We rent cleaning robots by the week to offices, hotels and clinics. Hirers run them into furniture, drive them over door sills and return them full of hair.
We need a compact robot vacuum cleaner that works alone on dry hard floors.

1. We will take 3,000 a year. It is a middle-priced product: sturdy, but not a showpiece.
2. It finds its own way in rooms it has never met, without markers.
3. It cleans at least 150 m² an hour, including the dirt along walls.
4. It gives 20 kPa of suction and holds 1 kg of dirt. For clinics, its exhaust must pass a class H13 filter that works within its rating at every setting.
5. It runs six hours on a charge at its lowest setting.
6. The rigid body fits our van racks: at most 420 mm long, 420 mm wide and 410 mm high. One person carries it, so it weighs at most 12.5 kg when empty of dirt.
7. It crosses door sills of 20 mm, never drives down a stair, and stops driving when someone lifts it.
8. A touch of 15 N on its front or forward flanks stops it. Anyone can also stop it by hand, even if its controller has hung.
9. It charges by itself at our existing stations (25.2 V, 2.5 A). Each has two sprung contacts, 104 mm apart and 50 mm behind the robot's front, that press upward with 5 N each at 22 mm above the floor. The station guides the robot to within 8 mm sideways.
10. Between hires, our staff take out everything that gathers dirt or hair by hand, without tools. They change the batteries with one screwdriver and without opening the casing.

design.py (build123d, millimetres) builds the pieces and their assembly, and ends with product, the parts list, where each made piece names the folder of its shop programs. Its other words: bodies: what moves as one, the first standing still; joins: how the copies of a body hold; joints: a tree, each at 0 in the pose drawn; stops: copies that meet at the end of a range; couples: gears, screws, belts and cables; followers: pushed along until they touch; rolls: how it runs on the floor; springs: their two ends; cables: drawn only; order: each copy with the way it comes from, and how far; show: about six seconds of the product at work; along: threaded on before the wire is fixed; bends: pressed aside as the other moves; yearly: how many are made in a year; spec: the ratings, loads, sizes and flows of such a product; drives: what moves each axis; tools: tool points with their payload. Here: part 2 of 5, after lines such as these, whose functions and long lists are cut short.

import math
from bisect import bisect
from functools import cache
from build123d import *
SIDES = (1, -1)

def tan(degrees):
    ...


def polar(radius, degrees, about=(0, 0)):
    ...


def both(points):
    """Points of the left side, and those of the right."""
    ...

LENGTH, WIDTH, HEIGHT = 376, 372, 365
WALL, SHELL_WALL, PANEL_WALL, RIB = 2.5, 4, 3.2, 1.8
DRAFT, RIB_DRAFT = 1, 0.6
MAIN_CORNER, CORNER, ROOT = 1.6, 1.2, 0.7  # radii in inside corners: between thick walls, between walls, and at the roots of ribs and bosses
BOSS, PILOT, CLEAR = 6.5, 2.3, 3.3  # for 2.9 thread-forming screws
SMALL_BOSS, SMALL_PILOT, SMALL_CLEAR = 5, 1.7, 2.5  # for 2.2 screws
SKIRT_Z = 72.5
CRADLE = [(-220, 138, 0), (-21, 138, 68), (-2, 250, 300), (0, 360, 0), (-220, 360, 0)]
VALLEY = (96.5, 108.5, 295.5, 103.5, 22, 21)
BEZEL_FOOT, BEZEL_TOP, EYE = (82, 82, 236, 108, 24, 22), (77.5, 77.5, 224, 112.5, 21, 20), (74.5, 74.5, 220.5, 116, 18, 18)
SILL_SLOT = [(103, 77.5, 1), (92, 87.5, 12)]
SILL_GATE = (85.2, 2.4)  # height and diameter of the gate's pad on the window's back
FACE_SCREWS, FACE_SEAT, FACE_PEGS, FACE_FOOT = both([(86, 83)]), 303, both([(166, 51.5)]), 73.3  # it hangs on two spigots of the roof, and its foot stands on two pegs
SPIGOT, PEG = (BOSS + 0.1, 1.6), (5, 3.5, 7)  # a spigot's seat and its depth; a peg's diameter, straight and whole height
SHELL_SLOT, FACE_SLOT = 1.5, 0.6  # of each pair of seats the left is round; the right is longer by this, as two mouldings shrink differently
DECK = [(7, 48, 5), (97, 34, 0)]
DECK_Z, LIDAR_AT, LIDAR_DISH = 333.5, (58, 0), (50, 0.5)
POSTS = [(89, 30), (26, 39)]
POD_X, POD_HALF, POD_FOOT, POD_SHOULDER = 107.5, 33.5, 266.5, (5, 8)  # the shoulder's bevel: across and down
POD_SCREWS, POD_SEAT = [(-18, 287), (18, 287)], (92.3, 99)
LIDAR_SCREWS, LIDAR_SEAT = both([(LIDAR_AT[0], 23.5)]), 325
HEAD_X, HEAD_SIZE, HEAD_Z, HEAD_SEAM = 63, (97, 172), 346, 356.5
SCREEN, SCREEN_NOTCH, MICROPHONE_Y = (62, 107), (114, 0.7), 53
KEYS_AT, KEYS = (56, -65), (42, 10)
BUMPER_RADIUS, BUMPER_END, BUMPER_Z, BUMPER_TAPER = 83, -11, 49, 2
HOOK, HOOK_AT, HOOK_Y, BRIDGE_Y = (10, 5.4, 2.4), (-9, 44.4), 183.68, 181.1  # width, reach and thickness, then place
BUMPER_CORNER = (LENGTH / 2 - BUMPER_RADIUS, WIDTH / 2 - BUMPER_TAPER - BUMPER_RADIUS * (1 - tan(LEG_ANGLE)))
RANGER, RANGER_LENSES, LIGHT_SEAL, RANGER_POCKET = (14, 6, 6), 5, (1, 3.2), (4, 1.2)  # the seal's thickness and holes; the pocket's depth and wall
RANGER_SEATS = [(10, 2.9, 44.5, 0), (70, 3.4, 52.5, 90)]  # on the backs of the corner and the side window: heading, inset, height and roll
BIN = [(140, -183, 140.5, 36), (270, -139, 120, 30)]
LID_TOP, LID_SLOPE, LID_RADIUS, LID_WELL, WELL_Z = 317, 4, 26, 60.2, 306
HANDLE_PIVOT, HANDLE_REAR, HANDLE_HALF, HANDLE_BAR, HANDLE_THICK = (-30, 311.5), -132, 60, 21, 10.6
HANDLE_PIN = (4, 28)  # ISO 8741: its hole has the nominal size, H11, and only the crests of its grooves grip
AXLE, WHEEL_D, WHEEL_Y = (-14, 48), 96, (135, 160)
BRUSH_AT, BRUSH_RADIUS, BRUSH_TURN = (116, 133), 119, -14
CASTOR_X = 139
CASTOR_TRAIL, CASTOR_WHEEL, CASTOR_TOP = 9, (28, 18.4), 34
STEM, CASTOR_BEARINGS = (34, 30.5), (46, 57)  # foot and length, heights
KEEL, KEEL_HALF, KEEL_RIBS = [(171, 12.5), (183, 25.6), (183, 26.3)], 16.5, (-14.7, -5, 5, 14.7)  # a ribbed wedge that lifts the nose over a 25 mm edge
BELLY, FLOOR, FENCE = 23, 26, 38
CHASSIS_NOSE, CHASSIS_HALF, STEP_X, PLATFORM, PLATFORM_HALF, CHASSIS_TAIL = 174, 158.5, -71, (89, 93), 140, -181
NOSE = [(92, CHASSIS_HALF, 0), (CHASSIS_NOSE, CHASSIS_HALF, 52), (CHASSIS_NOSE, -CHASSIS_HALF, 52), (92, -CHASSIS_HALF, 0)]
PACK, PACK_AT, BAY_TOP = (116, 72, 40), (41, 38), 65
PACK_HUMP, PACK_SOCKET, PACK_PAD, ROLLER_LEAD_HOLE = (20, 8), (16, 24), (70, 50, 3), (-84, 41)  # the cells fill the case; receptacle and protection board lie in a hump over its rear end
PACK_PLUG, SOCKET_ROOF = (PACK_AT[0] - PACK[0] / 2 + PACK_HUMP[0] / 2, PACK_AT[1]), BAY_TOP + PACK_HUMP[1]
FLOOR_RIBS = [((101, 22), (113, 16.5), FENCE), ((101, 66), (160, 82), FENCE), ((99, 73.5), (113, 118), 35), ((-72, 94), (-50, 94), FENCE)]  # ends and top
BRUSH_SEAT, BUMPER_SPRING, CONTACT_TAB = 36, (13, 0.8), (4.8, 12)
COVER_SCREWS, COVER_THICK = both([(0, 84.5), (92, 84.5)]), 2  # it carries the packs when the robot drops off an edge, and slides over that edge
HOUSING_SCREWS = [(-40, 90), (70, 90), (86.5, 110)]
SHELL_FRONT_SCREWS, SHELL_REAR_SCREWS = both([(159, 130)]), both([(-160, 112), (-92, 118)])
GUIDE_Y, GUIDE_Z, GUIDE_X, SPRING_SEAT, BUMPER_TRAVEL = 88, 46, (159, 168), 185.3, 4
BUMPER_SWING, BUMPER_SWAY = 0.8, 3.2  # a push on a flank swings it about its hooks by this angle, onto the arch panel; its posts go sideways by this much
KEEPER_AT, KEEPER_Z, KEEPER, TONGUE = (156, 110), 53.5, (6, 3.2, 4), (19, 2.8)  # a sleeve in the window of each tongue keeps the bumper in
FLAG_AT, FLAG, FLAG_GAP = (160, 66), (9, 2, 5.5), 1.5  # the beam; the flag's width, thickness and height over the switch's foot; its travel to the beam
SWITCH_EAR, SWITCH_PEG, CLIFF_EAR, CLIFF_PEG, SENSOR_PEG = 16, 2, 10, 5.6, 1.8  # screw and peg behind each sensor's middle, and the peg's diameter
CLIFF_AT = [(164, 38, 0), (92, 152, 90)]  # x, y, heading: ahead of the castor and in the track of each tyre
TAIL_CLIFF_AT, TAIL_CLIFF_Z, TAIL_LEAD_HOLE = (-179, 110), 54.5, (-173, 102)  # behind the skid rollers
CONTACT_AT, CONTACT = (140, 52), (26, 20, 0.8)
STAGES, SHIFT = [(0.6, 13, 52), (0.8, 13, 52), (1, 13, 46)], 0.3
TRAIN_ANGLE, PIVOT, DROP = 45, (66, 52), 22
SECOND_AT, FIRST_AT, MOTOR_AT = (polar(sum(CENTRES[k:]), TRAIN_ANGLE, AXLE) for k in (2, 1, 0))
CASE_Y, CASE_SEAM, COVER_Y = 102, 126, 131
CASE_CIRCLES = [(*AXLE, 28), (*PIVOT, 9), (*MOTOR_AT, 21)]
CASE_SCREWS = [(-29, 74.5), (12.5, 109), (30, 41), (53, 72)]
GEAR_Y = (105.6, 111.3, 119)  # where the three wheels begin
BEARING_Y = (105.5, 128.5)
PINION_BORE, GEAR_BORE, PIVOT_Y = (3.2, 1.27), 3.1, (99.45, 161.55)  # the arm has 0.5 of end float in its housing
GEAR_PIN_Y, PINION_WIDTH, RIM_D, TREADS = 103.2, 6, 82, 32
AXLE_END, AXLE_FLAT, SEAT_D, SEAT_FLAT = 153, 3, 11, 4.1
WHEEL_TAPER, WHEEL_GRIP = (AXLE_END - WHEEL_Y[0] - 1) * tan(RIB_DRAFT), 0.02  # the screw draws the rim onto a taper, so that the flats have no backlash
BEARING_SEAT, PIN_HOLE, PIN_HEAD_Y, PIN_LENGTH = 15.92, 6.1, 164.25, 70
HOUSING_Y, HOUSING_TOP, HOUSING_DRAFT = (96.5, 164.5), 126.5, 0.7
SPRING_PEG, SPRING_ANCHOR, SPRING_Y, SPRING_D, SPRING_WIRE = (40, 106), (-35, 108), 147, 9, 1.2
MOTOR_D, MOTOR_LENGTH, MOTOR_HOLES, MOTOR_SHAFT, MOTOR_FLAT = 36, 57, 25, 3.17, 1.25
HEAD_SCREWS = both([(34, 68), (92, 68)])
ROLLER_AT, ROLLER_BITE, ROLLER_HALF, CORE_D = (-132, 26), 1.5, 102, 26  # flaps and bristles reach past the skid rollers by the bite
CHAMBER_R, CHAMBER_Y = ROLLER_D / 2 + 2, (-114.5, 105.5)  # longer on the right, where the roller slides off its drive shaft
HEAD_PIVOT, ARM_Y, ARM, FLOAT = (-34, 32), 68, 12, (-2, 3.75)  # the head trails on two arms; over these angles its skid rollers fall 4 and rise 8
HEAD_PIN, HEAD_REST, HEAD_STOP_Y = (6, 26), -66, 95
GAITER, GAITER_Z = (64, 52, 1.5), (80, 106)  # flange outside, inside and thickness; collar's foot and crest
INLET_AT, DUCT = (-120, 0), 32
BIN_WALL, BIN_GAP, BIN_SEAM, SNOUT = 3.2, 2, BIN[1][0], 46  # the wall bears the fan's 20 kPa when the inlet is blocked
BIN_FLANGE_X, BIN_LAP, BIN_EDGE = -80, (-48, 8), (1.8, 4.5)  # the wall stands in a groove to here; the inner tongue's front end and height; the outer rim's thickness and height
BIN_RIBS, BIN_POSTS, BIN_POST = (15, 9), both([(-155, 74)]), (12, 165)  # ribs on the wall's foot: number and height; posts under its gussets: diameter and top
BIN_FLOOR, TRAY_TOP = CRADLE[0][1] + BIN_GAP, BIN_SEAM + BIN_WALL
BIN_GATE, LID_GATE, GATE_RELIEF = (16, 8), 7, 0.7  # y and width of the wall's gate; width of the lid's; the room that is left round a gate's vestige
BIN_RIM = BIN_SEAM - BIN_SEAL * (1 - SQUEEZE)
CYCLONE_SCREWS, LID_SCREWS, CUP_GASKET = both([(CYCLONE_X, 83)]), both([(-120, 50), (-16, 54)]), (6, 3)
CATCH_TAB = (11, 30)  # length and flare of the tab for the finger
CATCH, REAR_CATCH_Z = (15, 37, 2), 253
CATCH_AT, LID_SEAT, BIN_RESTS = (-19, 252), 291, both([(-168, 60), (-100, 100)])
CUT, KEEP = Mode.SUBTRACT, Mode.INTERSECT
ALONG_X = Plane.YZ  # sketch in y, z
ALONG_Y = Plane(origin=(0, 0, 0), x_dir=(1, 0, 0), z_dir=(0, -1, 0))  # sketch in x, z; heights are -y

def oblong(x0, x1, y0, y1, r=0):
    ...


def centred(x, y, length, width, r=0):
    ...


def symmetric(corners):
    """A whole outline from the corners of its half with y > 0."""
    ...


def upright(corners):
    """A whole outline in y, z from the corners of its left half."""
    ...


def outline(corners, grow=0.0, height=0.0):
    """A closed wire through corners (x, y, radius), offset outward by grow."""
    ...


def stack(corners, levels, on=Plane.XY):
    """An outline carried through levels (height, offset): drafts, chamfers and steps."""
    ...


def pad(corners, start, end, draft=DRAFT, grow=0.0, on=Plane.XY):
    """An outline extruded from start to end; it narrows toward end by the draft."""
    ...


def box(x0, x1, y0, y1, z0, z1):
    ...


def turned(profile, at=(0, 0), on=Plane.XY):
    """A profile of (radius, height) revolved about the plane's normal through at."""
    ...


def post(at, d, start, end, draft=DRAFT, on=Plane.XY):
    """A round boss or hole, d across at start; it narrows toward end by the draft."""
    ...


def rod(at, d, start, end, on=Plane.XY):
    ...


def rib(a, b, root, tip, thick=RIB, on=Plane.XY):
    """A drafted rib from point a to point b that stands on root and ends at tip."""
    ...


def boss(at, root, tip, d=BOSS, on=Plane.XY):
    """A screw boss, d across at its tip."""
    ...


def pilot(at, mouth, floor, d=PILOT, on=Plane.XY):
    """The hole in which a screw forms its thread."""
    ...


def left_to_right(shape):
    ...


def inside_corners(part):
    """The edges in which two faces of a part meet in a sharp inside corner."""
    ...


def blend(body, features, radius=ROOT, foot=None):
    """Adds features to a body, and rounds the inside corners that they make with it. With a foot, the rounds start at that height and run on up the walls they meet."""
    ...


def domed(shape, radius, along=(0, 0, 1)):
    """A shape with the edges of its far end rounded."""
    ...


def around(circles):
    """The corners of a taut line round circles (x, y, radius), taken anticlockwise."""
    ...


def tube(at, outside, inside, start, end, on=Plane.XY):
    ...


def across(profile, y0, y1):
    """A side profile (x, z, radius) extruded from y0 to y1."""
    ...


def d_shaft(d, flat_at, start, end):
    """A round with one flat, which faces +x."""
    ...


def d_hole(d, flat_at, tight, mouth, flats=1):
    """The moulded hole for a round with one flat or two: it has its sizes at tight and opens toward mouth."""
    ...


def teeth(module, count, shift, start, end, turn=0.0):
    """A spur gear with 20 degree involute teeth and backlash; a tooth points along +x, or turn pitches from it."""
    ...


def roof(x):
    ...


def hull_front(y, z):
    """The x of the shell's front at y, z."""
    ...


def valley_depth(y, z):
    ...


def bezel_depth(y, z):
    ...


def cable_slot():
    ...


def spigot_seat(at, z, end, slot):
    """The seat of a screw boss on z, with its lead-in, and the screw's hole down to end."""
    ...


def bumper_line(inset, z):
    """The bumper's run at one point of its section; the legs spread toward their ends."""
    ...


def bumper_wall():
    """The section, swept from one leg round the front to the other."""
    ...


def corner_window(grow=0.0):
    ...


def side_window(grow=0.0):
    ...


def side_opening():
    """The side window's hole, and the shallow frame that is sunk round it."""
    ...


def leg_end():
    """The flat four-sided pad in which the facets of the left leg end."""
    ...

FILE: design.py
@cache
def bumper_blank():
    inner, within = LENGTH / 2 - WALL + 0.5, Solid.extrude(Face(bumper_line(1.8, 30)), (0, 0, 30))
    (keeper_x, keeper_y), (flag_x, flag_y) = KEEPER_AT, FLAG_AT
    with BuildPart() as bumper:
        add([bumper_wall(), leg_end(), left_to_right(leg_end())])
        with BuildSketch(ALONG_Y):
            with Locations((BUMPER_END - 20, BUMPER_Z)):
                Rectangle(46, 60)
            with Locations((BUMPER_END, BUMPER_Z)):
                Circle(22.5, mode=CUT)
        extrude(amount=200, both=True, mode=CUT)
        add([corner_window(), left_to_right(corner_window())], mode=CUT)
        # under each window a shelf, which comes up against the chassis at the end of the travel, and over it a tongue
        shelf = (pad(oblong(104, 172, 33.9, 36.1), LENGTH / 2, 150, RIB_DRAFT, on=ALONG_X) & within) - pad(NOSE, BELLY, FENCE, 1.5, BUMPER_TRAVEL)
        tongue = pad(centred(keeper_y, KEEPER_Z + KEEPER[2] / 2, *TONGUE), LENGTH / 2, keeper_x - 8, RIB_DRAFT, on=ALONG_X) & within
        add([shelf, left_to_right(shelf), tongue, left_to_right(tongue)])
        # guide posts with their stop shoulders, flags for the switches
        for side in SIDES:
            at = (side * GUIDE_Y, GUIDE_Z)
            add([boss(at, inner, GUIDE_X[0] - 2, 7.1, ALONG_X), *(rib(polar(5.2, a, at), polar(-5.2, a, at), inner, GUIDE_X[1] + BUMPER_TRAVEL, on=ALONG_X) for a in (0, 90))])
            add(post(at, 3.6, GUIDE_X[0] - 3, inner - 2, RIB_DRAFT, ALONG_X), mode=CUT)
            add(pad(centred(side * flag_y, FENCE + FLAG[2], *FLAG[:2]), inner, flag_x + FLAG_GAP, RIB_DRAFT, on=ALONG_X))
    return bumper.part


def keeper_windows():
    """Each lets its tongue go back and to both sides; its rear edge is the stop."""
    r = KEEPER[0] / 2
    return [pad(oblong(x - r, x + r + BUMPER_TRAVEL + 0.6, y - r - BUMPER_SWAY, y + r + BUMPER_SWAY, 1.5), KEEPER_Z + KEEPER[2], KEEPER_Z, -RIB_DRAFT) for x, y in both([KEEPER_AT])]


def make_bumper():
    with BuildPart() as bumper:
        add(bumper_blank())
        add([side_opening(), left_to_right(side_opening()), *keeper_windows()], mode=CUT)
    return bumper.part


def make_leg_hook():
    """Glued inside the end of a leg of the bumper, which it guides; its origin is on the glued face."""
    width, reach, thick = HOOK
    side = [(22, 0, 0), (3, 0, 1), (0.5, thick - reach, 1), (-18, thick - reach, 0), (-18, -reach, 0), (2.5, -reach, 2), (5, -thick, 1), (22, -thick, 0)]
    with BuildPart() as hook:
        add(across(side, -width, width))
        add(pad(oblong(-16, 20, -width / 2, width / 2, 2), 0.1, -reach - 1, 1.5), mode=KEEP)
    return hook.part


def ranger_seat(heading, inset, z, side=1):
    """A place on a window's back, whose x looks out square to the window."""
    x, y = polar(BUMPER_RADIUS - inset, heading, BUMPER_CORNER)
    return Pos(x, side * y, z) * Rot(0, 0, side * heading)


def ranger_pocket(heading, inset, z, roll, pull):
    """The walls that hold a distance sensor against its seal. They lean to the mould's pull where they would be undercut."""
    (width, height), (depth, wall), skew = RANGER[1::-1] if roll else RANGER[:2], RANGER_POCKET, abs(heading - pull)
    seat, half, lean = ranger_seat(heading, inset, z), width / 2 + 0.05, depth * tan(skew + DRAFT)
    plan = lambda points: seat * pad([(x, math.copysign(1, heading - pull) * y, 0) for x, y in points], -12, 12, 0)
    slab = lambda grow, draft: seat * Rot(0, 0, pull - heading) * pad(centred(0, 0, 40, height), 5, -10, draft, grow, ALONG_X)
    outer = plan([(-depth, -half - wall), (1.2, -half - wall - (depth + 1.2) * tan(skew + DRAFT)), (1.2, half + lean + wall - (depth + 1.2) * tan(skew - DRAFT)), (-depth, half + lean + wall)])
    return (outer & slab(wall + 0.2, RIB_DRAFT)) - (plan([(-2 * depth, -half), (0, -half), (0, half), (-2 * depth, half + 2 * lean)]) & slab(0, -RIB_DRAFT))


def pane(opening, seat, pull):
    """A smoked window that follows the bumper's curve, and carries its distance sensor."""
    with BuildPart() as window:
        add(Solid.make_loft([bumper_line(0.5 + lean, z) for lean, z in ((0, 30), (0.2, 53), (1.9, 70))], ruled=True))
        add(Solid.make_loft([bumper_line(2.3 + lean, z) for lean, z in ((0, 29), (0.2, 53), (2, 71))], ruled=True), mode=CUT)
        add(opening, mode=KEEP)
        add(ranger_pocket(*seat, pull))
    return window.part


def make_light_seal():
    """Black foam between sensor and window, which keeps the emitter's light from the receiver."""
    with BuildPart() as seal:
        with BuildSketch():
            RectangleRounded(*RANGER[:2], 0.5)
            with GridLocations(RANGER_LENSES, 0, 2, 1):
                Circle(LIGHT_SEAL[1] / 2, mode=CUT)
        extrude(amount=LIGHT_SEAL[0])
    return seal.part


@cache
def make_corner_window_left():
    return pane(corner_window(-0.1) & box(142.5, 200, 0, 200, 0, 100), RANGER_SEATS[0], 0)


def make_corner_window_right():
    return left_to_right(make_corner_window_left())


@cache
def make_side_window_left():
    return pane(side_window(-0.1), RANGER_SEATS[1], 90)


def make_side_window_right():
    return left_to_right(make_side_window_left())


def above_roof(gap=0.0):
    return pad([(-10, roof(-10) + gap, 0), (120, roof(120) + gap, 0), (120, 380, 0), (-10, 380, 0)], -80, 80, 0, on=ALONG_Y)


@cache
def make_deck():
    plan = symmetric(DECK)
    with BuildPart() as deck:
        add(stack(plan, [(312, 1.5), (DECK_Z - 3.5, 0), (DECK_Z, -2.5)]))
        add(above_roof(), mode=KEEP)
        add(stack(plan, [(310, 1.6 - WALL), (DECK_Z - 4, -WALL), (DECK_Z - 2.2, -3.8)]), mode=CUT)
        add([boss(at, DECK_Z - 1, HEAD_Z, 6.5) for at in both(POSTS)])
        add([post(LIDAR_AT, 37, DECK_Z - 3, DECK_Z + 1, -DRAFT), post(LIDAR_AT, LIDAR_DISH[0], DECK_Z - LIDAR_DISH[1], DECK_Z + 0.1, -30)], mode=CUT)
        # the posts run on down to the roof; one is hollow for the screen's cable
        add([boss(at, DECK_Z - 2, 312, 7) & above_roof() for at in both(POSTS)] + [pad(cable_slot(), HEAD_Z, DECK_Z - 1, -RIB_DRAFT, 1.7)])
        add([post(at, CLEAR, 310, HEAD_Z + 1, -RIB_DRAFT) for at in both(POSTS)] + [pad(cable_slot(), HEAD_Z + 1, 325, -RIB_DRAFT)], mode=CUT)
        add([boss(at, DECK_Z - 1, LIDAR_SEAT, SMALL_BOSS) for at in LIDAR_SCREWS])
        add([pilot(at, LIDAR_SEAT, DECK_Z - 1.8, SMALL_PILOT) for at in LIDAR_SCREWS], mode=CUT)
    return deck.part


def pod_body(wall=0.0):
    """The tongue, its ridge and the faceted nose of the line laser."""
    tongue = upright([(POD_HALF, POD_FOOT, 27), (POD_HALF + 1, DECK_Z - POD_SHOULDER[1], 0), (POD_HALF + 1 - POD_SHOULDER[0], DECK_Z, 0)])
    side = [(80, 255), (POD_X - wall, 255), (POD_X - wall, 307), (POD_X + 4.5 - wall, 315.5), (DECK[1][0] + 3 - wall * 1.5, DECK_Z + 1), (80, DECK_Z + 1)]
    nose = [(POD_X - 12, 20, 333.3, 299), (POD_X + 2, 17.5, 332.8, 300.5), (POD_X + 12, 15, 329.5, 310), (POD_X + 18.5, 11.5, 318.5, 316.5)]
    if wall:
        nose = [(POD_X - 22, 17.6, 331, 301), (POD_X + 1, 15, 330.3, 303), (POD_X + 10.5, 12.7, 327, 311.7), (POD_X + 15, 10, 318.3, 316.7)]
    with BuildPart() as body:
        add(pad(tongue, 85 - wall, 120, 4, 0.9 - wall, ALONG_X) if wall else pad(tongue, 90, 120, 4, 0.5, ALONG_X))
        add(pad([(*p, 0) for p in side], -50, 50, 0, on=ALONG_Y), mode=KEEP)
        add(Solid.make_loft([ALONG_X * outline(oblong(-half, half, low, high, ROOT if wall else 0), 0, x) for x, half, high, low in nose], ruled=True))
    return body.part


def brow(gap):
    """All that lies behind the face's brow and the deck's front."""
    (z0, z1), x0, x1 = (BEZEL_FOOT[2], VALLEY[2]), bezel_depth(0, BEZEL_FOOT[2]), valley_depth(0, VALLEY[2])
    x = DECK[1][0] + 1.5
    points = [(60, z0), (x0 + gap, z0), (x + gap, z0 + (z1 - z0) * (x - x0) / (x1 - x0)), (x + gap, 340), (60, 340)]
    return pad([(*p, 0) for p in points], -60, 60, 0, on=ALONG_Y)


@cache
def make_pod():
    with BuildPart() as pod:
        add(pod_body())
        add(pod_body(2.2), mode=CUT)
        fillet(inside_corners(pod.part).filter_by(lambda edge: any(abs(end.Y) > POD_HALF - 8 for end in edge.vertices())), ROOT)
        add(brow(0.1), mode=CUT)
        add(pad(oblong(-7, 7, 302.5, 315.5, 1), 105, 130, -DRAFT, on=ALONG_X), mode=CUT)
        door = oblong(-11, 11, 282, 299, 3)
        add(pad(door, POD_X + 1, POD_X - 0.5, 10, 0.7, ALONG_X) - pad(door, POD_X - 0.6, POD_X + 1.1, 10, -0.4, ALONG_X), mode=CUT)
        blend(pod, [boss(at, POD_X - 1.5, POD_SEAT[1], SMALL_BOSS, ALONG_X) for at in POD_SCREWS])
        add([pilot(at, POD_SEAT[1], POD_X - 1.5, SMALL_PILOT, ALONG_X) for at in POD_SCREWS], mode=CUT)
    return pod.part


def head_outline():
    return centred(HEAD_X, 0, *HEAD_SIZE, 16)


@cache
def head_lower_blank():
    belly = lambda inset: stack(head_outline(), [(HEAD_Z, -12 - inset), (HEAD_Z + 2, -7 - inset), (HEAD_Z + 6.5, -1.5 - inset), (HEAD_SEAM, -inset)])
    with BuildPart() as head:
        add(belly(0))
        add([pad(centred(HEAD_X + 44.2, side * MICROPHONE_Y, 4.6, 24, 2.2), HEAD_Z + 1, HEAD_Z + 7, 3) - belly(1) for side in SIDES], mode=CUT)
        add(stack(head_outline(), [(HEAD_Z + 2.2, -12.5), (HEAD_Z + 4, -8.2), (HEAD_Z + 7.7, -3.5), (HEAD_SEAM + 0.5, -2)]), mode=CUT)
        add([boss(at, HEAD_Z + 1, HEAD_Z + 9.5) for at in both(POSTS)] + [boss(at, HEAD_Z + 1, HEAD_Z + 6, 8) for at in HEAD_SCREWS])
        add([rod(at, PILOT, HEAD_Z - 1, HEAD_SEAM) for at in both(POSTS)] + [pad(cable_slot(), HEAD_Z - 1, HEAD_Z + 4, -DRAFT)], mode=CUT)
        add([hole for at in HEAD_SCREWS for hole in (post(at, 5, HEAD_Z - 1, HEAD_Z + 3.8), rod(at, SMALL_CLEAR, HEAD_Z, HEAD_SEAM))], mode=CUT)
    return head.part


def microphone_holes():
    return [post((side * MICROPHONE_Y, HEAD_Z + 4), 2.6, HEAD_X + 38, HEAD_X + 52, -DRAFT, ALONG_X) for side in SIDES]


def make_head_lower():
    with BuildPart() as head:
        add(head_lower_blank())
        add(microphone_holes(), mode=CUT)
    return head.part


@cache
def make_head_upper():
    with BuildPart() as head:
        add(stack(head_outline(), [(HEAD_SEAM, 0), (HEAD_SEAM + 2.5, -0.6), (HEIGHT - 1, -5.5), (HEIGHT, -8)]))
        add(stack(head_outline(), [(HEAD_SEAM - 0.5, -2), (HEAD_SEAM + 1.8, -2.7), (HEIGHT - 3.2, -6.8), (HEIGHT - 2.6, -8.5)]), mode=CUT)
        add(stack(centred(HEAD_X + 1, 0, *SCREEN, 1.5), [(HEIGHT - 4, 0), (HEIGHT - 1.8, 0.1), (HEIGHT + 0.2, 4.5)]), mode=CUT)
        add(pad(centred(HEAD_X, 0, HEAD_SIZE[0], SCREEN_NOTCH[0]), HEIGHT - SCREEN_NOTCH[1], HEIGHT + 0.1, -70), mode=CUT)
        add(pad(centred(*KEYS_AT, *KEYS, 4), HEIGHT - 0.8, HEIGHT + 1, -5, 0.15), mode=CUT)
        add(pad(centred(KEYS_AT[0], KEYS_AT[1], 8, 3, 1), HEIGHT - 4, HEIGHT, -DRAFT), mode=CUT)
        add([boss(at, HEIGHT - 2, HEAD_Z + 6, SMALL_BOSS) for at in HEAD_SCREWS])
        add([pilot(at, HEAD_Z + 6, HEIGHT - 3, SMALL_PILOT) for at in HEAD_SCREWS], mode=CUT)
    return head.part


def bin_plan(z, grow=0.0, shoulder=0.0, height=None):
    """The bin's outline at height z; it runs on forward, where the cradle trims it."""
    (z0, *low), (z1, *high) = BIN
    rear, half, r = (a + (b - a) * (z - z0) / (z1 - z0) for a, b in zip(low, high))
    return outline(symmetric([(rear + shoulder * 0.35, half - shoulder, r - shoulder * 0.45), (30, half - shoulder, 0)]), grow, z if height is None else height)


def bin_body(z0, z1, grow=0.0):
    return Solid.make_loft([bin_plan(z0, grow), bin_plan(z1, grow)], ruled=True)


def in_cradle(inset):
    return pad(CRADLE, -170, 170, 0, -inset, ALONG_Y)


def bin_flange(above=0.0):
    """The room in which the bin's floor runs out under its wall."""
    top = BIN_FLOOR + BIN_WALL
    return across([(-200, 130, 0), (BIN_FLANGE_X + 3, 130, 0), (BIN_FLANGE_X - above * 3 / (top - 130), top + above, 0), (-200, top + above, 0)], -160, 160)


def upright_plan(z, *levels):
    """The bin's outline at z, carried through levels (offset, height)."""
    return Solid.make_loft([bin_plan(z, grow, height=height) for grow, height in levels], ruled=True)


def bin_ribs():
    """Small ribs that centre the wall's foot in the floor's rim."""
    (count, high), foot = BIN_RIBS, BIN_FLOOR + BIN_WALL
    run = Wire(sorted((bin_plan(foot) & box(-200, BIN_FLANGE_X - 8, -160, 160, 130, 150)).edges(), key=lambda edge: edge.center().Y))
    spots = [(run @ (k / (count - 1)), run % (k / (count - 1))) for k in range(count)]
    inward = lambda at, way: Vector(way.Y, -way.X) * math.copysign(1, way.cross(at - Vector(-100, 0, foot)).Z)
    return [rib(tuple(at + inward(at, way) * 0.15), tuple(at + inward(at, way) * 5), foot - 1, foot + high) for at, way in spots]


@cache
def bin_wall_blank():
    foot = BIN_FLOOR + BIN_WALL
    with BuildPart() as wall:
        gate_pad = pad(centred(bin_rear(foot) + 1.4, BIN_GATE[0], 3, BIN_GATE[1] + 1.5), foot, foot + 3.5, RIB_DRAFT)
        add([bin_body(130, BIN_RIM), *bin_ribs(), gate_pad])
        add(bin_body(129, BIN_SEAM + 1, -BIN_WALL), mode=CUT)
        add(in_cradle(BIN_GAP), mode=KEEP)
        add(bin_flange(), mode=CUT)
        add([rib((x + 2.5, y), (x - 25, y), 235, BIN_POST[1] + 0.1, 3.2) & bin_body(150, 240, -1) for x, y in BIN_POSTS])
        x, z = CATCH_AT
        nib = pad([(bin_side(z + 7) - 0.5, z + 7, 0), (bin_side(z) + 1.5, z + 1, 0), (bin_side(z) + 1.6, z - 9, 0), (bin_side(z - 9) - 1, z - 9, 0)], x - 5, x + 5, 0, on=ALONG_X) & pad(oblong(x - 3.5, x + 3.5, 100, 140), z - 10, z + 8)
        z = REAR_CATCH_Z
        rear_nib = across([(bin_rear(z + 7) + 0.5, z + 7, 0), (bin_rear(z) - 1.6, z + 1, 0), (bin_rear(z) - 1.7, z - 7, 0), (bin_rear(z - 7) + 1.5, z - 7, 0)], -5, 5) & pad(oblong(-170, -120, -3.5, 3.5), z - 10, z + 8)
        add([nib, left_to_right(nib), rear_nib])
    return wall.part


def nib_undercut():
    x, z = CATCH_AT
    return pad([(bin_side(z) - 0.1, z, 0), (bin_side(z - 10) - 0.1, z - 10, 0), (130, z - 10.2, 0), (130, z + 0.2, 0)], x - 4.5, x + 4.5, 0, on=ALONG_X)


def rear_nib_undercut():
    z = REAR_CATCH_Z
    return across([(bin_rear(z) + 0.1, z, 0), (bin_rear(z - 8) + 0.1, z - 8, 0), (-155, z - 8.2, 0), (-155, z + 0.2, 0)], -4.5, 4.5)


def make_bin_wall():
    with BuildPart() as wall:
        add(bin_wall_blank())
        add([nib_undercut(), left_to_right(nib_undercut()), rear_nib_undercut()], mode=CUT)
    return wall.part


def lid_body(wall=0.0):
    shoulder, sections = LID_TOP - LID_RADIUS, [bin_plan(TRAY_TOP - wall, -wall), bin_plan(TRAY_TOP + 8, -wall)]
    for turn in (0, 20, 40, 60, 82):
        z = shoulder + LID_RADIUS * math.sin(math.radians(turn))
        section = bin_plan(z, -wall * math.cos(math.radians(turn)), LID_RADIUS * (1 - math.cos(math.radians(turn))), 0)
        sections.append(Pos(-122, 0, z - wall * math.sin(math.radians(turn))) * Rot(0, -LID_SLOPE * (0.6 + turn / 205), 0) * Pos(122, 0, 0) * section)
    return Solid.make_loft(sections)


def lid_well(grow=0.0):
    return pad(oblong(-170, 40, -LID_WELL, LID_WELL), WELL_Z - grow, 345, -3, grow)


def bin_side(z):
    """The y of the bin's left side at height z."""
    return BIN[0][2] + (BIN[1][2] - BIN[0][2]) * (z - BIN[0][0]) / (BIN[1][0] - BIN[0][0])


def bin_rear(z):
    return BIN[0][1] + (BIN[1][1] - BIN[0][1]) * (z - BIN[0][0]) / (BIN[1][0] - BIN[0][0])


def make_bin_catch():
    """A strap that is glued to the lid; its eye snaps over a nib of the bin's wall, and its tail flares out for a fingertip. Its origin is on the eye's lower edge."""
    (width, length, thick), (reach, flare), knee = CATCH, CATCH_TAB, (-4, 0.4)
    tip = polar(reach, 180 - flare, knee)
    side = [(length, 0.4, 0), (*knee, 0), (*tip, 0), (*polar(thick, 90 - flare, tip), 0), (knee[0] + thick * tan(flare / 2), 0.4 + thick, 0), (length, 0.4 + thick, 0)]
    with BuildPart() as catch:
        add(pad(side, -width, width, 0, on=ALONG_X))
        add(pad(oblong(-width / 2, width / 2, tip[0] + 1, length + knee[0], 3), 0.3, 9, 3), mode=KEEP)
        add(pad(oblong(1 - width / 2, width / 2 - 1, length - 15.5, length - 5, 2), 0.4, 0.1, 5))
        add(pad(oblong(-4, 4, -0.1, 9, 0.4), 0.3, thick + 1, -3), mode=CUT)
    return catch.part


def make_bin_lid():
    with BuildPart() as room:
        add(lid_body(BIN_WALL))
        add(lid_well(WALL), mode=CUT)
    with BuildPart() as lid:
        add(lid_body())
        add(in_cradle(BIN_GAP), mode=KEEP)
        add([lid_well(), room.part], mode=CUT)
        fillet(inside_corners(lid.part).filter_by(lambda edge: abs(edge.center().Y) > LID_WELL + 1), ROOT)
        # sockets and stops of the handle, screw bosses
        x, z = HANDLE_PIVOT
        for side in SIDES:
            add(pad(oblong(x - 2.1, x + 2.1, side * (LID_WELL - 1), side * (LID_WELL + 7.5)), z + 2.1, WELL_Z - 4, -DRAFT), mode=CUT)
            add(rib((x + 7, side * (HANDLE_HALF - HANDLE_BAR + 2)), (x + 7, side * (LID_WELL + 2)), WELL_Z - 1, z + 11, 3))
            add([rib((x + 7, side * y), (x + 19, side * y), WELL_Z - 1, z + 6) for y in (HANDLE_HALF - HANDLE_BAR + 4, HANDLE_HALF - 6)])
        add([boss(at, WELL_Z - 1, LID_SEAT) for at in LID_SCREWS])
        add([pilot(at, LID_SEAT, WELL_Z - 3) for at in LID_SCREWS], mode=CUT)
    return lid.part


@cache
def handle_blank():
    x, z = HANDLE_PIVOT
    low, high, inner = z - HANDLE_THICK / 2, z + HANDLE_THICK / 2, HANDLE_HALF - HANDLE_BAR
    plan = symmetric([(HANDLE_REAR, HANDLE_HALF, 20), (x + 12, HANDLE_HALF, 0), (x + 12, inner, 0), (HANDLE_REAR + HANDLE_BAR + 2, inner, 9)])
    with BuildPart() as handle:
        add(stack(plan, [(low, 0), (high - 3, -0.2), (high, -3)]))
        add(stack(plan, [(low - 1, -2.2), (high - 4, -2.5), (high - 2.6, -3.9)]) & pad(oblong(HANDLE_REAR - 9, x - 5.3, -70, 70), low - 2, high), mode=CUT)
        add(across([(HANDLE_REAR - 9, low - 3, 0), (x - 8, low - 3, 0), (x - 8, low - 0.1, 0), (x + 5.3, low - 0.1, 5.2), (x + 5.2, high + 0.1, 5.2), (HANDLE_REAR - 9, high + 0.1, 0)], -70, 70), mode=KEEP)
        add(pad(oblong(HANDLE_REAR + HANDLE_BAR - 7, x - 10, -inner - 9, inner + 9, 15), high - 0.9, high + 0.1, -45), mode=CUT)
        add([rib((x - 5, side * y), (x - 70, side * y), high - 2, low + 0.3) for side in SIDES for y in (inner + 7.5, HANDLE_HALF - 7.5)])
        add([pad(centred(x, side * (inner + HANDLE_BAR / 2), 6, 9, 1), low - 1, high - 3) for side in SIDES], mode=CUT)
    return handle.part


def handle_pin_hole():
    return rod(HANDLE_PIVOT, HANDLE_PIN[0], HANDLE_BAR - HANDLE_HALF + 1, -HANDLE_HALF - 1, ALONG_Y)


def make_handle():
    with BuildPart() as handle:
        add(handle_blank())
        add([handle_pin_hole(), left_to_right(handle_pin_hole())], mode=CUT)
    return handle.part

def make_sill_window():
    front = lambda z, back: (hull_front(0, z) - back, z, 0)
    with BuildPart() as window:
        add(pad(upright(SILL_SLOT), 170, 186, -8, -1.4, ALONG_X))
        add(across([front(75, 1.4), front(90, 0.8), front(90, 2.8), front(75, 3.4)], -110, 110), mode=KEEP)
        back = window.part.bounding_box().min.X
        add(post((0, SILL_GATE[0]), SILL_GATE[1], back - 0.1, back + 1.5, -10, ALONG_X))
    return window.part


# ---------------------------------------------------------------- chassis
def dropped(point):
    """Where a point of the arm lies with the wheel fully down."""
    return polar(math.dist(point[:2], PIVOT), math.degrees(math.atan2(point[1] - PIVOT[1], point[0] - PIVOT[0])) + DROP, PIVOT)


def drop_stop():
    """The x of the floor's edge on which the arm's lower flank comes down."""
    (ax, az), (bx, bz) = (dropped(corner) for corner in around(CASE_CIRCLES)[:2])
    return ax + (bx - ax) * (FLOOR - az) / (bz - az) + 0.1


def cliff_sensors():
    """Four stand on the floor's bosses; two hang under the platform by the top of their ears."""
    return [Pos(x, side * y, FLOOR + 6) * Rot(0, 0, side * heading) for side in SIDES for x, y, heading in CLIFF_AT] + [Pos(*at, TAIL_CLIFF_Z - 2) * Rot(0, 0, 180) for at in both([TAIL_CLIFF_AT])]


def bumper_switches():
    return [Pos(*at, FENCE) for at in both([FLAG_AT])]


def ear(place, reach):
    """The x, y, z of a hole in a sensor's ear."""
    return tuple((place * Pos(-reach, 0)).position)


def arm_tunnel(y):
    """The hood over an arm of the cleaning head, and its hollow with the seats of the pivot pin."""
    (x, z), (d, length), top = HEAD_PIVOT, HEAD_PIN, HEAD_PIVOT[1] + ARM / 2 + 4
    plan = oblong(STEP_X - 8, x + ARM / 2 + 2, y - ARM / 2 - 0.3, y + ARM / 2 + 0.3, 1)
    hood = [domed(pad(plan, top + WALL, FLOOR - 1, -DRAFT, WALL), WALL) - box(-100, STEP_X - 1, -100, 100, 0, 100), pad(centred(x, y, d + 5, length + 5.2, 2), z + d / 2 + WALL, FLOOR - 1, -DRAFT)]
    seat = across([(x - d / 2 - 0.25, BELLY - 1, 0), (x + d / 2 + 0.25, BELLY - 1, 0), (x + d / 2 + 0.05, z + d / 2 + 0.1, d / 2), (x - d / 2 - 0.05, z + d / 2 + 0.1, d / 2)], y - length, y + length)
    return hood, [domed(pad(plan, top, BELLY - 1, -DRAFT), ROOT + 0.2), seat & pad(centred(x, y, 20, length + 0.5), z + d, BELLY - 2, -DRAFT)]


def guide_holes():
    """The ways of the bumper's posts through the chassis: slots, in which they also go sideways."""
    return [pad(centred(side * GUIDE_Y, GUIDE_Z, 8 + 2 * BUMPER_SWAY, 8, 3.5), GUIDE_X[0] - 1, GUIDE_X[1] + 1, -RIB_DRAFT, on=ALONG_X) for side in SIDES]


def keel():
    """A hollow wedge ahead of the castor. Its back and cheeks run on down from the castor's well, and its ribs up the nose."""
    (heel, foot), (toe, top), tail = KEEL[0], KEEL[-1], CASTOR_X + 18
    profile = [(*p, 0) for p in (*KEEL, (tail, top), (tail, foot))]
    gusset = [(CHASSIS_NOSE - 1, foot + 4, 0), (toe - 1, top - 1, 0), (toe - 1, top, 0), (CHASSIS_NOSE + 3.2, top, 0), (CHASSIS_NOSE + 2.8, FENCE - 6, 0), (CHASSIS_NOSE, FENCE - 0.5, 0),
              (tail, FENCE - 0.5, 0), (tail, BELLY + 1, 0), (CHASSIS_NOSE - 1, BELLY + 1, 0)]
    hollow = [(CHASSIS_NOSE - 0.1, foot + 7.5, 0), (toe - 3.3, top - 0.3, 0), (toe - 3.3, top + 1, 0), (CHASSIS_NOSE - 0.2, top + 1, 0)]
    with BuildPart() as wedge:
        add(across(profile, -20, 20) & pad(oblong(tail - 5, toe + 5, -KEEL_HALF, KEEL_HALF), top, foot - 1))
        add(pad(oblong(tail - 9, heel - 1.2, 3 - KEEL_HALF, KEEL_HALF - 3), top + 1, foot - 1, -DRAFT), mode=CUT)
        add(across(hollow, -20, 20) & pad(oblong(heel, toe, 2.8 - KEEL_HALF, KEEL_HALF - 2.8), top + 1, foot), mode=CUT)
        add([across(gusset, y - 3, y + 3) & rib((tail, y), (toe, y), foot + 4, FENCE, 3) for y in KEEL_RIBS])
    return wedge.part


def face_post(at):
    """A hollow post whose peg takes a foot of the face."""
    (d, straight, high), top = PEG, FACE_FOOT - 0.4
    return turned([(0, FLOOR - 1), (6, FLOOR - 1), (5.5, top), (d / 2, top), (d / 2 - 0.04, top + straight), (1, top + high), (0, top + high)], at)


def battery_bay():
    return centred(PACK_AT[0], 0, PACK[0] + 1, 2 * PACK_AT[1] + PACK[1] + 1, 2)


@cache
def chassis_blank():
    notch_y, stop_x = HOUSING_Y[0] + 3, drop_stop()
    plan = symmetric([(STEP_X - 1, notch_y, 0), (stop_x, notch_y, 0), (stop_x, CHASSIS_HALF, 0), NOSE[1]])
    tail = oblong(CHASSIS_TAIL, STEP_X, -PLATFORM_HALF, PLATFORM_HALF, 0)
    tail = [(x, y, 28 if x < STEP_X else 0) for x, y, _ in tail]
    with BuildPart() as chassis:
        # floor with a fence round its nose, step, and platform over the cleaning head
        add(pad(plan, BELLY, FENCE, 1.5))
        add([pad(NOSE, FLOOR, FENCE + 1, -DRAFT, -3.2), pad(oblong(-90, 100, -170, 170), FLOOR, FENCE + 1, -DRAFT)], mode=CUT)
        add(pad(tail, PLATFORM[1], BELLY, -DRAFT))
        add(pad(tail, PLATFORM[0], BELLY - 1, -DRAFT, -3), mode=CUT)
        fillet(inside_corners(chassis.part).filter_by(lambda edge: edge.length > 20 and edge.center().X < 0), MAIN_CORNER)
        add(across([(-200, BELLY - 2, 0), (STEP_X - 3.5, BELLY - 2, 0), (STEP_X - 8.5, PLATFORM[0] - 7, 0), (-200, PLATFORM[0] - 7, 0)], -160, 160), mode=CUT)
        # raised seats: castor well, posts for the shell and the face, guide boxes of the bumper, battery bay with its hump, side brush motors
        boxes = [oblong(*GUIDE_X, side * GUIDE_Y - 11, side * GUIDE_Y + 11) for side in SIDES]
        add([post((CASTOR_X, 0), 66, CASTOR_TOP + 5, FLOOR - 1, -DRAFT), *(post(at, 11.6, SKIRT_Z + SPIGOT[1], FLOOR - 1, -RIB_DRAFT) for at in SHELL_FRONT_SCREWS), *map(face_post, FACE_PEGS)])
        hump_x, bay_top = PACK_PLUG[0] + PACK_HUMP[0] / 2 + WALL + 0.5, BAY_TOP + WALL
        bay = pad(battery_bay(), SOCKET_ROOF + WALL, FLOOR - 1, -DRAFT, WALL - 0.15) - across([(hump_x, bay_top, CORNER), (120, bay_top, 0), (120, 90, 0), (hump_x - 0.5, 90, 0)], -90, 90)
        add([bay, *(pad(plan, GUIDE_Z + 7, FLOOR - 1, -RIB_DRAFT, -0.15) for plan in boxes), *(post(at, 38, BRUSH_SEAT, FLOOR - 1, -DRAFT) for at in both([BRUSH_AT]))])
        fillet(inside_corners(chassis.part).filter_by_position(Axis.Z, FLOOR - 0.01, FLOOR + 0.01), CORNER)
        blend(chassis, [post((CASTOR_X, 0), 21, CASTOR_BEARINGS[1] + 5, CASTOR_TOP + 4, -DRAFT)], CORNER)
        # the cleaning head's tunnels, and the ribs that end its rise
        hoods, hollows = zip(*map(arm_tunnel, (ARM_Y, -ARM_Y)))
        crown = floated((ROLLER_AT[0] - 1, ROLLER_AT[1] + 1), FLOAT[1])[1] + CHAMBER_R + WALL - 1
        blend(chassis, [*hoods[0], *hoods[1], *(boss(at, FLOOR - 1, FLOOR + 6, 8.5) for at in cap_screws())])
        blend(chassis, [rib((ROLLER_AT[0] - 10, side * HEAD_STOP_Y), (ROLLER_AT[0] + 10, side * HEAD_STOP_Y), PLATFORM[0] + 1, crown + 0.02, 3) for side in SIDES])
        # the ribbed bosses of the bumper's sleeves
        for x, y in both([KEEPER_AT]):
            ends = [(x + 10, y), (GUIDE_X[0] + 3, math.copysign(GUIDE_Y + 9.8, y)), (BRUSH_AT[0] + 12, math.copysign(BRUSH_AT[1] - 7, y))]
            slope = across([(100, BRUSH_SEAT - 1, 0), (x - 20, BRUSH_SEAT - 1, 0), (x - 6, KEEPER_Z, 0), (100, KEEPER_Z, 0)], -150, 150)
            blend(chassis, [boss((x, y), FLOOR - 1, KEEPER_Z), *(rib((x, y), end, FLOOR - 1, KEEPER_Z - 3, 2.4) - slope for end in ends)], ROOT, FLOOR)
        add([pad(plan, GUIDE_Z + 10, FLOOR, RIB_DRAFT, -2.3) for plan in boxes], mode=CUT)
        # ribs and keel
        gusset = [(STEP_X - 1, FLOOR - 1, 0), (STEP_X + 30, FLOOR - 1, 0), (STEP_X + 2, PLATFORM[0], 0), (STEP_X - 1, PLATFORM[0], 0)]
        blend(chassis, [rib((STEP_X - 1, y), (PACK_AT[0] - PACK[0] / 2 - 1.5, y), FLOOR - 1, BAY_TOP - 5, 2.6) for y in (-35, 0, 35)], ROOT, FLOOR)
        blend(chassis, [across(gusset, y - 3, y + 3) & rib((-90, y), (0, y), FLOOR - 1, PLATFORM[1], 3) for y in (-45, -18, 18, 45)], ROOT, FLOOR)
        blend(chassis, [rib(*ends, FLOOR - 1, top, 2.2) for a, b, top in FLOOR_RIBS for ends in zip(both([a]), both([b]))], ROOT, FLOOR)
        add([rib((CHASSIS_TAIL + 6, y), (STEP_X - 3, y), PLATFORM[1] - 1, PLATFORM[1] + 12, 2.2) for y in (-HEAD_STOP_Y, -50, 50, HEAD_STOP_Y)])
        add([rib((x, side * 50), (x, side * (PLATFORM_HALF - 10)), PLATFORM[1] - 1, PLATFORM[1] + 12, 2.2) for x in (ROLLER_AT[0] - 10, ROLLER_AT[0] + 10) for side in SIDES])
        add([rib((x, -half), (x, half), PLATFORM[1] - 1, PLATFORM[1] + 10, 2.6) for x, half in ((CHASSIS_TAIL + 14, 99), (STEP_X - 3.5, 125))])
        fillet(inside_corners(chassis.part).filter_by_position(Axis.Z, PLATFORM[1] + 3, PLATFORM[1] + 8), CORNER)
        fillet(inside_corners(chassis.part).filter_by_position(Axis.Z, PLATFORM[1] - 0.01, PLATFORM[1] + 0.01), ROOT)
        add(keel())
        # bosses; a rib with a peg clocks each bumper switch and rear cliff sensor, and the floor's windows the other cliff sensors
        small = [*(ear(place, CLIFF_EAR) for place in cliff_sensors()[:4]), *(ear(place, SWITCH_EAR) for place in bumper_switches())]
        hanging = [ear(place, CLIFF_EAR) for place in cliff_sensors()[4:]]
        stands = [boss(at, FLOOR - 1, at[2], SMALL_BOSS) for at in small] + [boss(at, FLOOR - 1, FLOOR + 8) for at in contact_screws()] + [boss(at, FLOOR - 1, FLOOR + 6, 8.5) for at in COVER_SCREWS]
        blend(chassis, stands + [rib(ear(place, SWITCH_EAR), ear(place, -0.5), FLOOR - 1, FENCE, 2.6) for place in bumper_switches()])
        hangs = [boss(at, PLATFORM[0] + 1, TAIL_CLIFF_Z, SMALL_BOSS) for at in hanging] + [boss(at, PLATFORM[0] + 1, PLATFORM[0] - 7) for at in riser_screws()]
        blend(chassis, hangs + [rib(ear(place, CLIFF_EAR), ear(place, 3.9), PLATFORM[0] + 1, TAIL_CLIFF_Z, 3) for place in cliff_sensors()[4:]])
        blend(chassis, [boss(at, PLATFORM[1] - 1, PLATFORM[1] + 9) for at in SHELL_REAR_SCREWS])
        add([post(ear(place, SWITCH_PEG), SENSOR_PEG, FENCE, FENCE + 1.8) for place in bumper_switches()] + [post(ear(place, CLIFF_PEG), SENSOR_PEG, TAIL_CLIFF_Z, TAIL_CLIFF_Z - 1.8) for place in cliff_sensors()[4:]])
        # hollows from below
        add([*hollows[0], *hollows[1]], mode=CUT)
        for _, y in both([PACK_AT]):
            room = pad(centred(PACK_AT[0], y, PACK[0] + 1, PACK[1] + 1, 2), SOCKET_ROOF, BELLY - 1, -RIB_DRAFT, -0.1)
            room -= across([(hump_x - WALL, BAY_TOP, 0), (120, BAY_TOP, 0), (120, 90, 0), (hump_x - WALL - 0.3, 90, 0)], -90, 90)
            room = room.fillet(CORNER, room.edges().filter_by_position(Axis.Z, BAY_TOP - 0.01, BAY_TOP + 0.01) - inside_corners(room))
            add(domed(room, 0.4), mode=CUT)  # the socket's flange lies beside this corner
        (low, high), seat = CASTOR_BEARINGS, BEARING_SEAT / 2
        add(domed(post((CASTOR_X, 0), 61, CASTOR_TOP + 2.5, KEEL[0][1] - 1, -1.15), CORNER), mode=CUT)
        add(turned([(0, CASTOR_TOP + 2), (8.6, CASTOR_TOP + 2), (8.4, low - 0.5), (seat, low), (seat, low + 5), (7, low + 5), (6.9, high), (seat, high), (seat, high + 4.5), (8.5, high + 5.1), (0, high + 5.1)], (CASTOR_X, 0)), mode=CUT)
        add([domed(post(at, 33, BRUSH_SEAT - 3, BELLY - 1, -DRAFT), CORNER) for at in both([BRUSH_AT])] + [post(at, 7.2, SKIRT_Z - WALL, BELLY - 1, -RIB_DRAFT) for at in SHELL_FRONT_SCREWS + FACE_PEGS], mode=CUT)
        # holes
        add([pilot(at, at[2], at[2] - 7, SMALL_PILOT) for at in small] + [pilot(at, TAIL_CLIFF_Z, TAIL_CLIFF_Z + 7, SMALL_PILOT) for at in hanging], mode=CUT)
        add([post(at, 3, PLATFORM[1] + 1, TAIL_CLIFF_Z + 9, RIB_DRAFT) for at in hanging] + [rod(at, 4, BELLY - 1, BELLY + 7) for at in cap_screws() + COVER_SCREWS], mode=CUT)
        add([rod(at, PILOT, BELLY - 1, PLATFORM[1] + 10 if at[0] < STEP_X else FLOOR + 9) for at in [*contact_screws(), *SHELL_REAR_SCREWS, *riser_screws()]], mode=CUT)
        add([rod(at, CLEAR, BELLY - 1, SKIRT_Z + 1) for at in [*both(HOUSING_SCREWS), *brush_motor_screws()]] + [spigot_seat(at, SKIRT_Z, SKIRT_Z - WALL - 1, SHELL_SLOT) for at in SHELL_FRONT_SCREWS], mode=CUT)
        add([rod(at, 7.4, BELLY, BRUSH_SEAT + 1) for at in both([BRUSH_AT])] + [hole for at in both([KEEPER_AT]) for hole in (pilot(at, KEEPER_Z, KEEPER_Z - 10), post(at, 3.6, BELLY - 1, KEEPER_Z - 12, RIB_DRAFT))], mode=CUT)
        add([*(post(at, d, PLATFORM[0] - 1, PLATFORM[1] + 1) for at, d in ((INLET_AT, GAITER[1]), *((at, 7) for at in both([TAIL_LEAD_HOLE])))), pad(centred(*ROLLER_LEAD_HOLE, 10, 6), PLATFORM[0] - 1, PLATFORM[1] + 1)], mode=CUT)
        add([place * pad(centred(0, 0, 8.6, 12.6, 1), -10, -5) for place in cliff_sensors()[:4]] + [pad(centred(*at, *PACK_SOCKET, 1), SOCKET_ROOF - 1, SOCKET_ROOF + 4, 0) for at in both([PACK_PLUG])], mode=CUT)
        add([pad(centred(x - CONTACT[0] / 2 + 0.4, y, 4, 8, 0.5), BELLY - 1, FLOOR + 1) for x, y in both([CONTACT_AT])], mode=CUT)
    return chassis.part


def make_chassis():
    with BuildPart() as chassis:
        add(chassis_blank())
        add(guide_holes(), mode=CUT)
    return chassis.part


def contact_screws():
    return both([(CONTACT_AT[0] + 7, CONTACT_AT[1])])


def riser_screws():
    return both([(INLET_AT[0], 36)])


def brush_motor_screws():
    return both([(BRUSH_AT[0], BRUSH_AT[1] + way * 8.5) for way in SIDES])


def make_battery_cover():
    """A steel skid plate that carries the packs."""
    (rear, y), (front, _) = COVER_SCREWS[:2]
    half = [(PACK_AT[0] - PACK[0] / 2 - 4, y + 7, 5), (rear + 50, y + 7, 5), (rear + 58, y - 1, 5), (front - 12, y - 1, 5), (front - 6, y + 7, 4), (front + 12, y + 7, 5)]
    with BuildPart() as cover:
        add(pad(symmetric(half), BELLY, BELLY - COVER_THICK, 0))
        add([rod(at, CLEAR, BELLY - COVER_THICK - 1, BELLY + 1) for at in COVER_SCREWS], mode=CUT)
    return cover.part


def make_battery_pad():
    with BuildPart() as foam:
        with BuildSketch():
            RectangleRounded(*PACK_PAD[:2], 3)
        extrude(amount=PACK_PAD[2])
    return foam.part


def make_charging_contact():
    """A pad under the floor; its 4.8 tab stands up through it."""
    length, width, thick = CONTACT
    with BuildPart() as contact:
        with BuildSketch(Plane.XZ):
            with BuildLine():
                FilletPolyline((length / 2, thick / 2), (0.4 - length / 2, thick / 2), (0.4 - length / 2, CONTACT_TAB[1]), radius=2.5 * thick)
            trace(line_width=thick)
        extrude(amount=width / 2, both=True)
        add([box(-length, 3 - length / 2, side * CONTACT_TAB[0] / 2, side * width, -1, 20) for side in SIDES], mode=CUT)
        add(rod((7, 0), CLEAR, -1, 2), mode=CUT)
    return contact.part


def make_coil(d, wire, length):
    with BuildPart() as spring:
        add(tube((0, 0), d, d - 2 * wire, 0, length))
    return spring.part


def make_bumper_spring():
    return make_coil(*BUMPER_SPRING, SPRING_SEAT - GUIDE_X[1])


def spring_ends():
    """Where the suspension spring's hooks bear, on the far sides of the anchor pin and of the peg's neck, in x, z."""
    heading = math.degrees(math.atan2(SPRING_PEG[1] - SPRING_ANCHOR[1], SPRING_PEG[0] - SPRING_ANCHOR[0]))
    return polar(-3, heading, SPRING_ANCHOR), polar(1.4, heading, SPRING_PEG)


def make_suspension_spring():
    return make_coil(SPRING_D, SPRING_WIRE, math.dist(*spring_ends()))


def motor_screws(at, angle):
    return [polar(way * MOTOR_HOLES / 2, angle, at) for way in SIDES]


@cache
def make_gear_case_left():
    shape, floor, on = around(CASE_CIRCLES), CASE_Y + 3, ALONG_Y
    with BuildPart() as case:
        add([pad(shape, -CASE_SEAM, -CASE_Y, on=on), *(post(at, 7, -CASE_SEAM, -CASE_Y, on=on) for at in CASE_SCREWS)])
        add(pad(shape, -CASE_SEAM - 1, -floor, grow=-2.3, on=on) - [boss(at, -CASE_Y, -CASE_SEAM - 2, on=on) for at in CASE_SCREWS], mode=CUT)
        add([boss(PIVOT, -CASE_Y - 1, -CASE_SEAM, 14, on), rib(CASE_SCREWS[2], CASE_SCREWS[3], 0.5 - floor, 1 - CASE_SEAM, 2.2, on)])
        add([boss(AXLE, 0.5 - floor, -BEARING_Y[0] - 5, 21, on), boss(SECOND_AT, 0.5 - floor, 0.3 - GEAR_Y[1], 8, on)])
        fillet(inside_corners(case.part).filter_by_position(Axis.Y, floor + 1, CASE_SEAM - 2), MAIN_CORNER)
        fillet(inside_corners(case.part).filter_by_position(Axis.Y, floor - 0.1, floor + 0.1), CORNER)
        add([boss(PIVOT, -CASE_Y - 1, -PIVOT_Y[0], 12, on), boss(FIRST_AT, 0.5 - floor, 0.3 - GEAR_Y[0], 7, on)])
        # bearing seat, gear pins, pivot, motor, screws
        add([turned([(0, -CASE_Y - 2), (6, -CASE_Y - 2), (6, -BEARING_Y[0]), (BEARING_SEAT / 2, -BEARING_Y[0]), (BEARING_SEAT / 2, -BEARING_Y[0] - 4.5), (8.5, -BEARING_Y[0] - 5.1), (0, -BEARING_Y[0] - 5.1)], AXLE, on)], mode=CUT)
        add([rod(at, 2.97, -GEAR_PIN_Y, -115, on) for at in (FIRST_AT, SECOND_AT)] + [post(PIVOT, PIN_HOLE, 0.1 - PIVOT_Y[0], -130, -RIB_DRAFT, on), rod(MOTOR_AT, 13.1, -100, -106, on)], mode=CUT)
        add([rod(at, CLEAR, -100, -106, on) for at in motor_screws(MOTOR_AT, TRAIN_ANGLE + 90)] + [pilot(at, -CASE_SEAM, -floor, on=on) for at in CASE_SCREWS], mode=CUT)
    return case.part


@cache
def make_gear_cover_left():
    shape, ceiling, on = around(CASE_CIRCLES), COVER_Y - WALL, ALONG_Y
    with BuildPart() as cover:
        add([pad(shape, -CASE_SEAM, -COVER_Y, on=on), *(post(at, 7, -CASE_SEAM, -COVER_Y, on=on) for at in CASE_SCREWS)])
        add(pad(shape, 1 - CASE_SEAM, -ceiling, grow=-2.3, on=on) - [boss(at, -COVER_Y, 2 - CASE_SEAM, on=on) for at in CASE_SCREWS], mode=CUT)
        add([boss(PIVOT, -ceiling - 1, -CASE_SEAM, 14, on), boss(PIVOT, 1 - COVER_Y, -PIVOT_Y[1], 11, on)])
        add([boss(AXLE, 1 - COVER_Y, -BEARING_Y[1] - 7, 21, on), boss(FIRST_AT, -ceiling - 0.5, -GEAR_Y[2], 7, on), boss(SECOND_AT, 1 - COVER_Y, -COVER_Y - 2, 7, on), boss(SPRING_PEG, 1 - COVER_Y, 5.5 - SPRING_Y, 9, on)])
        add(turned([(0, 0.1 - ceiling), (8.5, 0.1 - ceiling), (BEARING_SEAT / 2, -ceiling - 0.5), (BEARING_SEAT / 2, -BEARING_Y[1] - 5), (6, -BEARING_Y[1] - 5), (6, -140), (0, -140)], AXLE, on), mode=CUT)
        add([rod(at, 3.02, -115, -GEAR_PIN_Y - length - 0.3, on) for at, length in ((FIRST_AT, 24), (SECOND_AT, 28))] + [post(PIVOT, PIN_HOLE, -0.1 - PIVOT_Y[1], -120, -RIB_DRAFT, on), rod(SPRING_PEG, 3.96, 0.8 - COVER_Y, -150, on)], mode=CUT)
        add([rod(at, CLEAR, -120, -135, on) for at in CASE_SCREWS], mode=CUT)
    return cover.part


def make_gear_case_right():
    return left_to_right(make_gear_case_left())


def make_gear_cover_right():
    return left_to_right(make_gear_cover_left())


def make_pinion():
    with BuildPart() as pinion:
        add(teeth(*STAGES[0][:2], SHIFT, 0, PINION_WIDTH))
        add(d_shaft(*PINION_BORE, -1, PINION_WIDTH + 1), mode=CUT)
    return pinion.part


def cluster(stage, width, hub):
    """The wheel of one stage and the pinion of the next, with a cored web."""
    (module, _, count), (small, few, _) = STAGES[stage], STAGES[stage + 1]
    with BuildPart() as gear:
        add(teeth(module, count, -SHIFT, 0, width, 0.5))
        rim = module * (count / 2 - 1.55) - 2.2
        add(turned([(4.2, -0.1), (rim, -0.1), (rim - 0.1, width - WALL), (4.3, width - WALL)]), mode=CUT)
        add([teeth(small, few, SHIFT, width, width + 8), rod((0, 0), 6, width, width + 8 + hub)])
        add(rod((0, 0), GEAR_BORE, -1, 20), mode=CUT)
    return gear.part


def make_first_gear():
    return cluster(0, 5, 0.1)


def make_second_gear():
    return cluster(1, 7, 1.9)


def make_output_gear():
    module, _, count = STAGES[2]
    with BuildPart() as gear:
        add(teeth(module, count, -SHIFT, 0, 7.5, 0.5))
        add(turned([(8, 7.6), (18.5, 7.6), (18.4, 3), (8.1, 3)]), mode=CUT)
        add(post((0, 0), 15.6, BEARING_Y[1] - GEAR_Y[2] - 0.8, 7, -DRAFT))
        with BuildSketch(Plane.XY.offset(2.9)):
            with PolarLocations(13.2, 6):
                Rectangle(11, 2)
        extrude(amount=3)
        add(d_hole(SEAT_D - 0.1, SEAT_FLAT - 0.05, -0.1, 11, 2), mode=CUT)
    return gear.part


def axle_profile():
    """Radius and height along the axle: inner journal, collar, gear seat, outer journal and wheel seat."""
    collar, seat, journal, end = (y - BEARING_Y[0] for y in (BEARING_Y[0] + 5, GEAR_Y[2], BEARING_Y[1], AXLE_END))
    return [(3.5, 0), (4, 0.5), (4, collar), (5, collar), (5, collar + 0.5), (6, collar + 1.5), (6, seat), (SEAT_D / 2, seat), (SEAT_D / 2, journal - 0.7), (SEAT_D / 2 - 0.7, journal), (4, journal),
            (4, WHEEL_Y[0] + 1 - BEARING_Y[0]), (4 - WHEEL_TAPER, end - 0.5), (3.5 - WHEEL_TAPER, end)]


def axle_flats():
    """Each pair of flats: their distance from the axis, their start, their end and their slope."""
    return [(SEAT_FLAT, GEAR_Y[2] - BEARING_Y[0], BEARING_Y[1] - BEARING_Y[0], 0), (AXLE_FLAT, WHEEL_Y[0] + 1 - BEARING_Y[0], AXLE_END - BEARING_Y[0] + 1, RIB_DRAFT)]


def make_axle():
    end = axle_profile()[-1][1]
    with BuildPart() as axle:
        add(turned([(0, 0), *axle_profile(), (0, end)]))
        add([Rot(0, 0, turn) * pad(oblong(flat_at, 7, -7, 7), start, stop, -slope) for flat_at, start, stop, slope in axle_flats() for turn in (0, 180)], mode=CUT)
        add(turned([(0, end - 14), (1.25, end - 13.25), (1.25, end - 10), (1.5, end - 10), (1.5, end), (0, end)]), mode=CUT)
    return axle.part


def make_rim():
    width, seat, r = WHEEL_Y[1] - WHEEL_Y[0], AXLE_END - WHEEL_Y[0], RIM_D / 2
    with BuildPart() as rim:
        add(turned([(r - 2.4, 0), (r + 2, 0), (r + 2, 2), (r, 2), (r - 0.25, width), (r - 2.4, width), (r - 2.7, seat + 3), (0, seat + 3), (0, 1), (6.8, 1), (7, seat), (r - 2.7, seat)]))
        for k in range(6):
            add(rib(polar(6.5, 60 * k), polar(r - 2, 60 * k), seat + 0.5, 4))
        fillet(inside_corners(rim.part).filter_by_position(Axis.Z, 3, seat + 1), ROOT)
        less = WHEEL_TAPER + WHEEL_GRIP
        add([d_hole(8 - 2 * less, AXLE_FLAT - less, seat, 0, 2), rod((0, 0), CLEAR, 0, width)], mode=CUT)
    return rim.part


def make_tyre():
    width, r = WHEEL_Y[1] - WHEEL_Y[0], RIM_D / 2
    with BuildPart() as tyre:
        add(turned([(r + 2, 0), (WHEEL_D / 2, 0), (WHEEL_D / 2, width), (r - 0.25, width), (r, 2), (r + 2, 2)]))
        with BuildSketch():
            with PolarLocations(WHEEL_D / 2, TREADS, 180 / TREADS):
                Trapezoid(3.6, 4, 80, rotation=90)
        extrude(amount=width, mode=CUT)
    return tyre.part
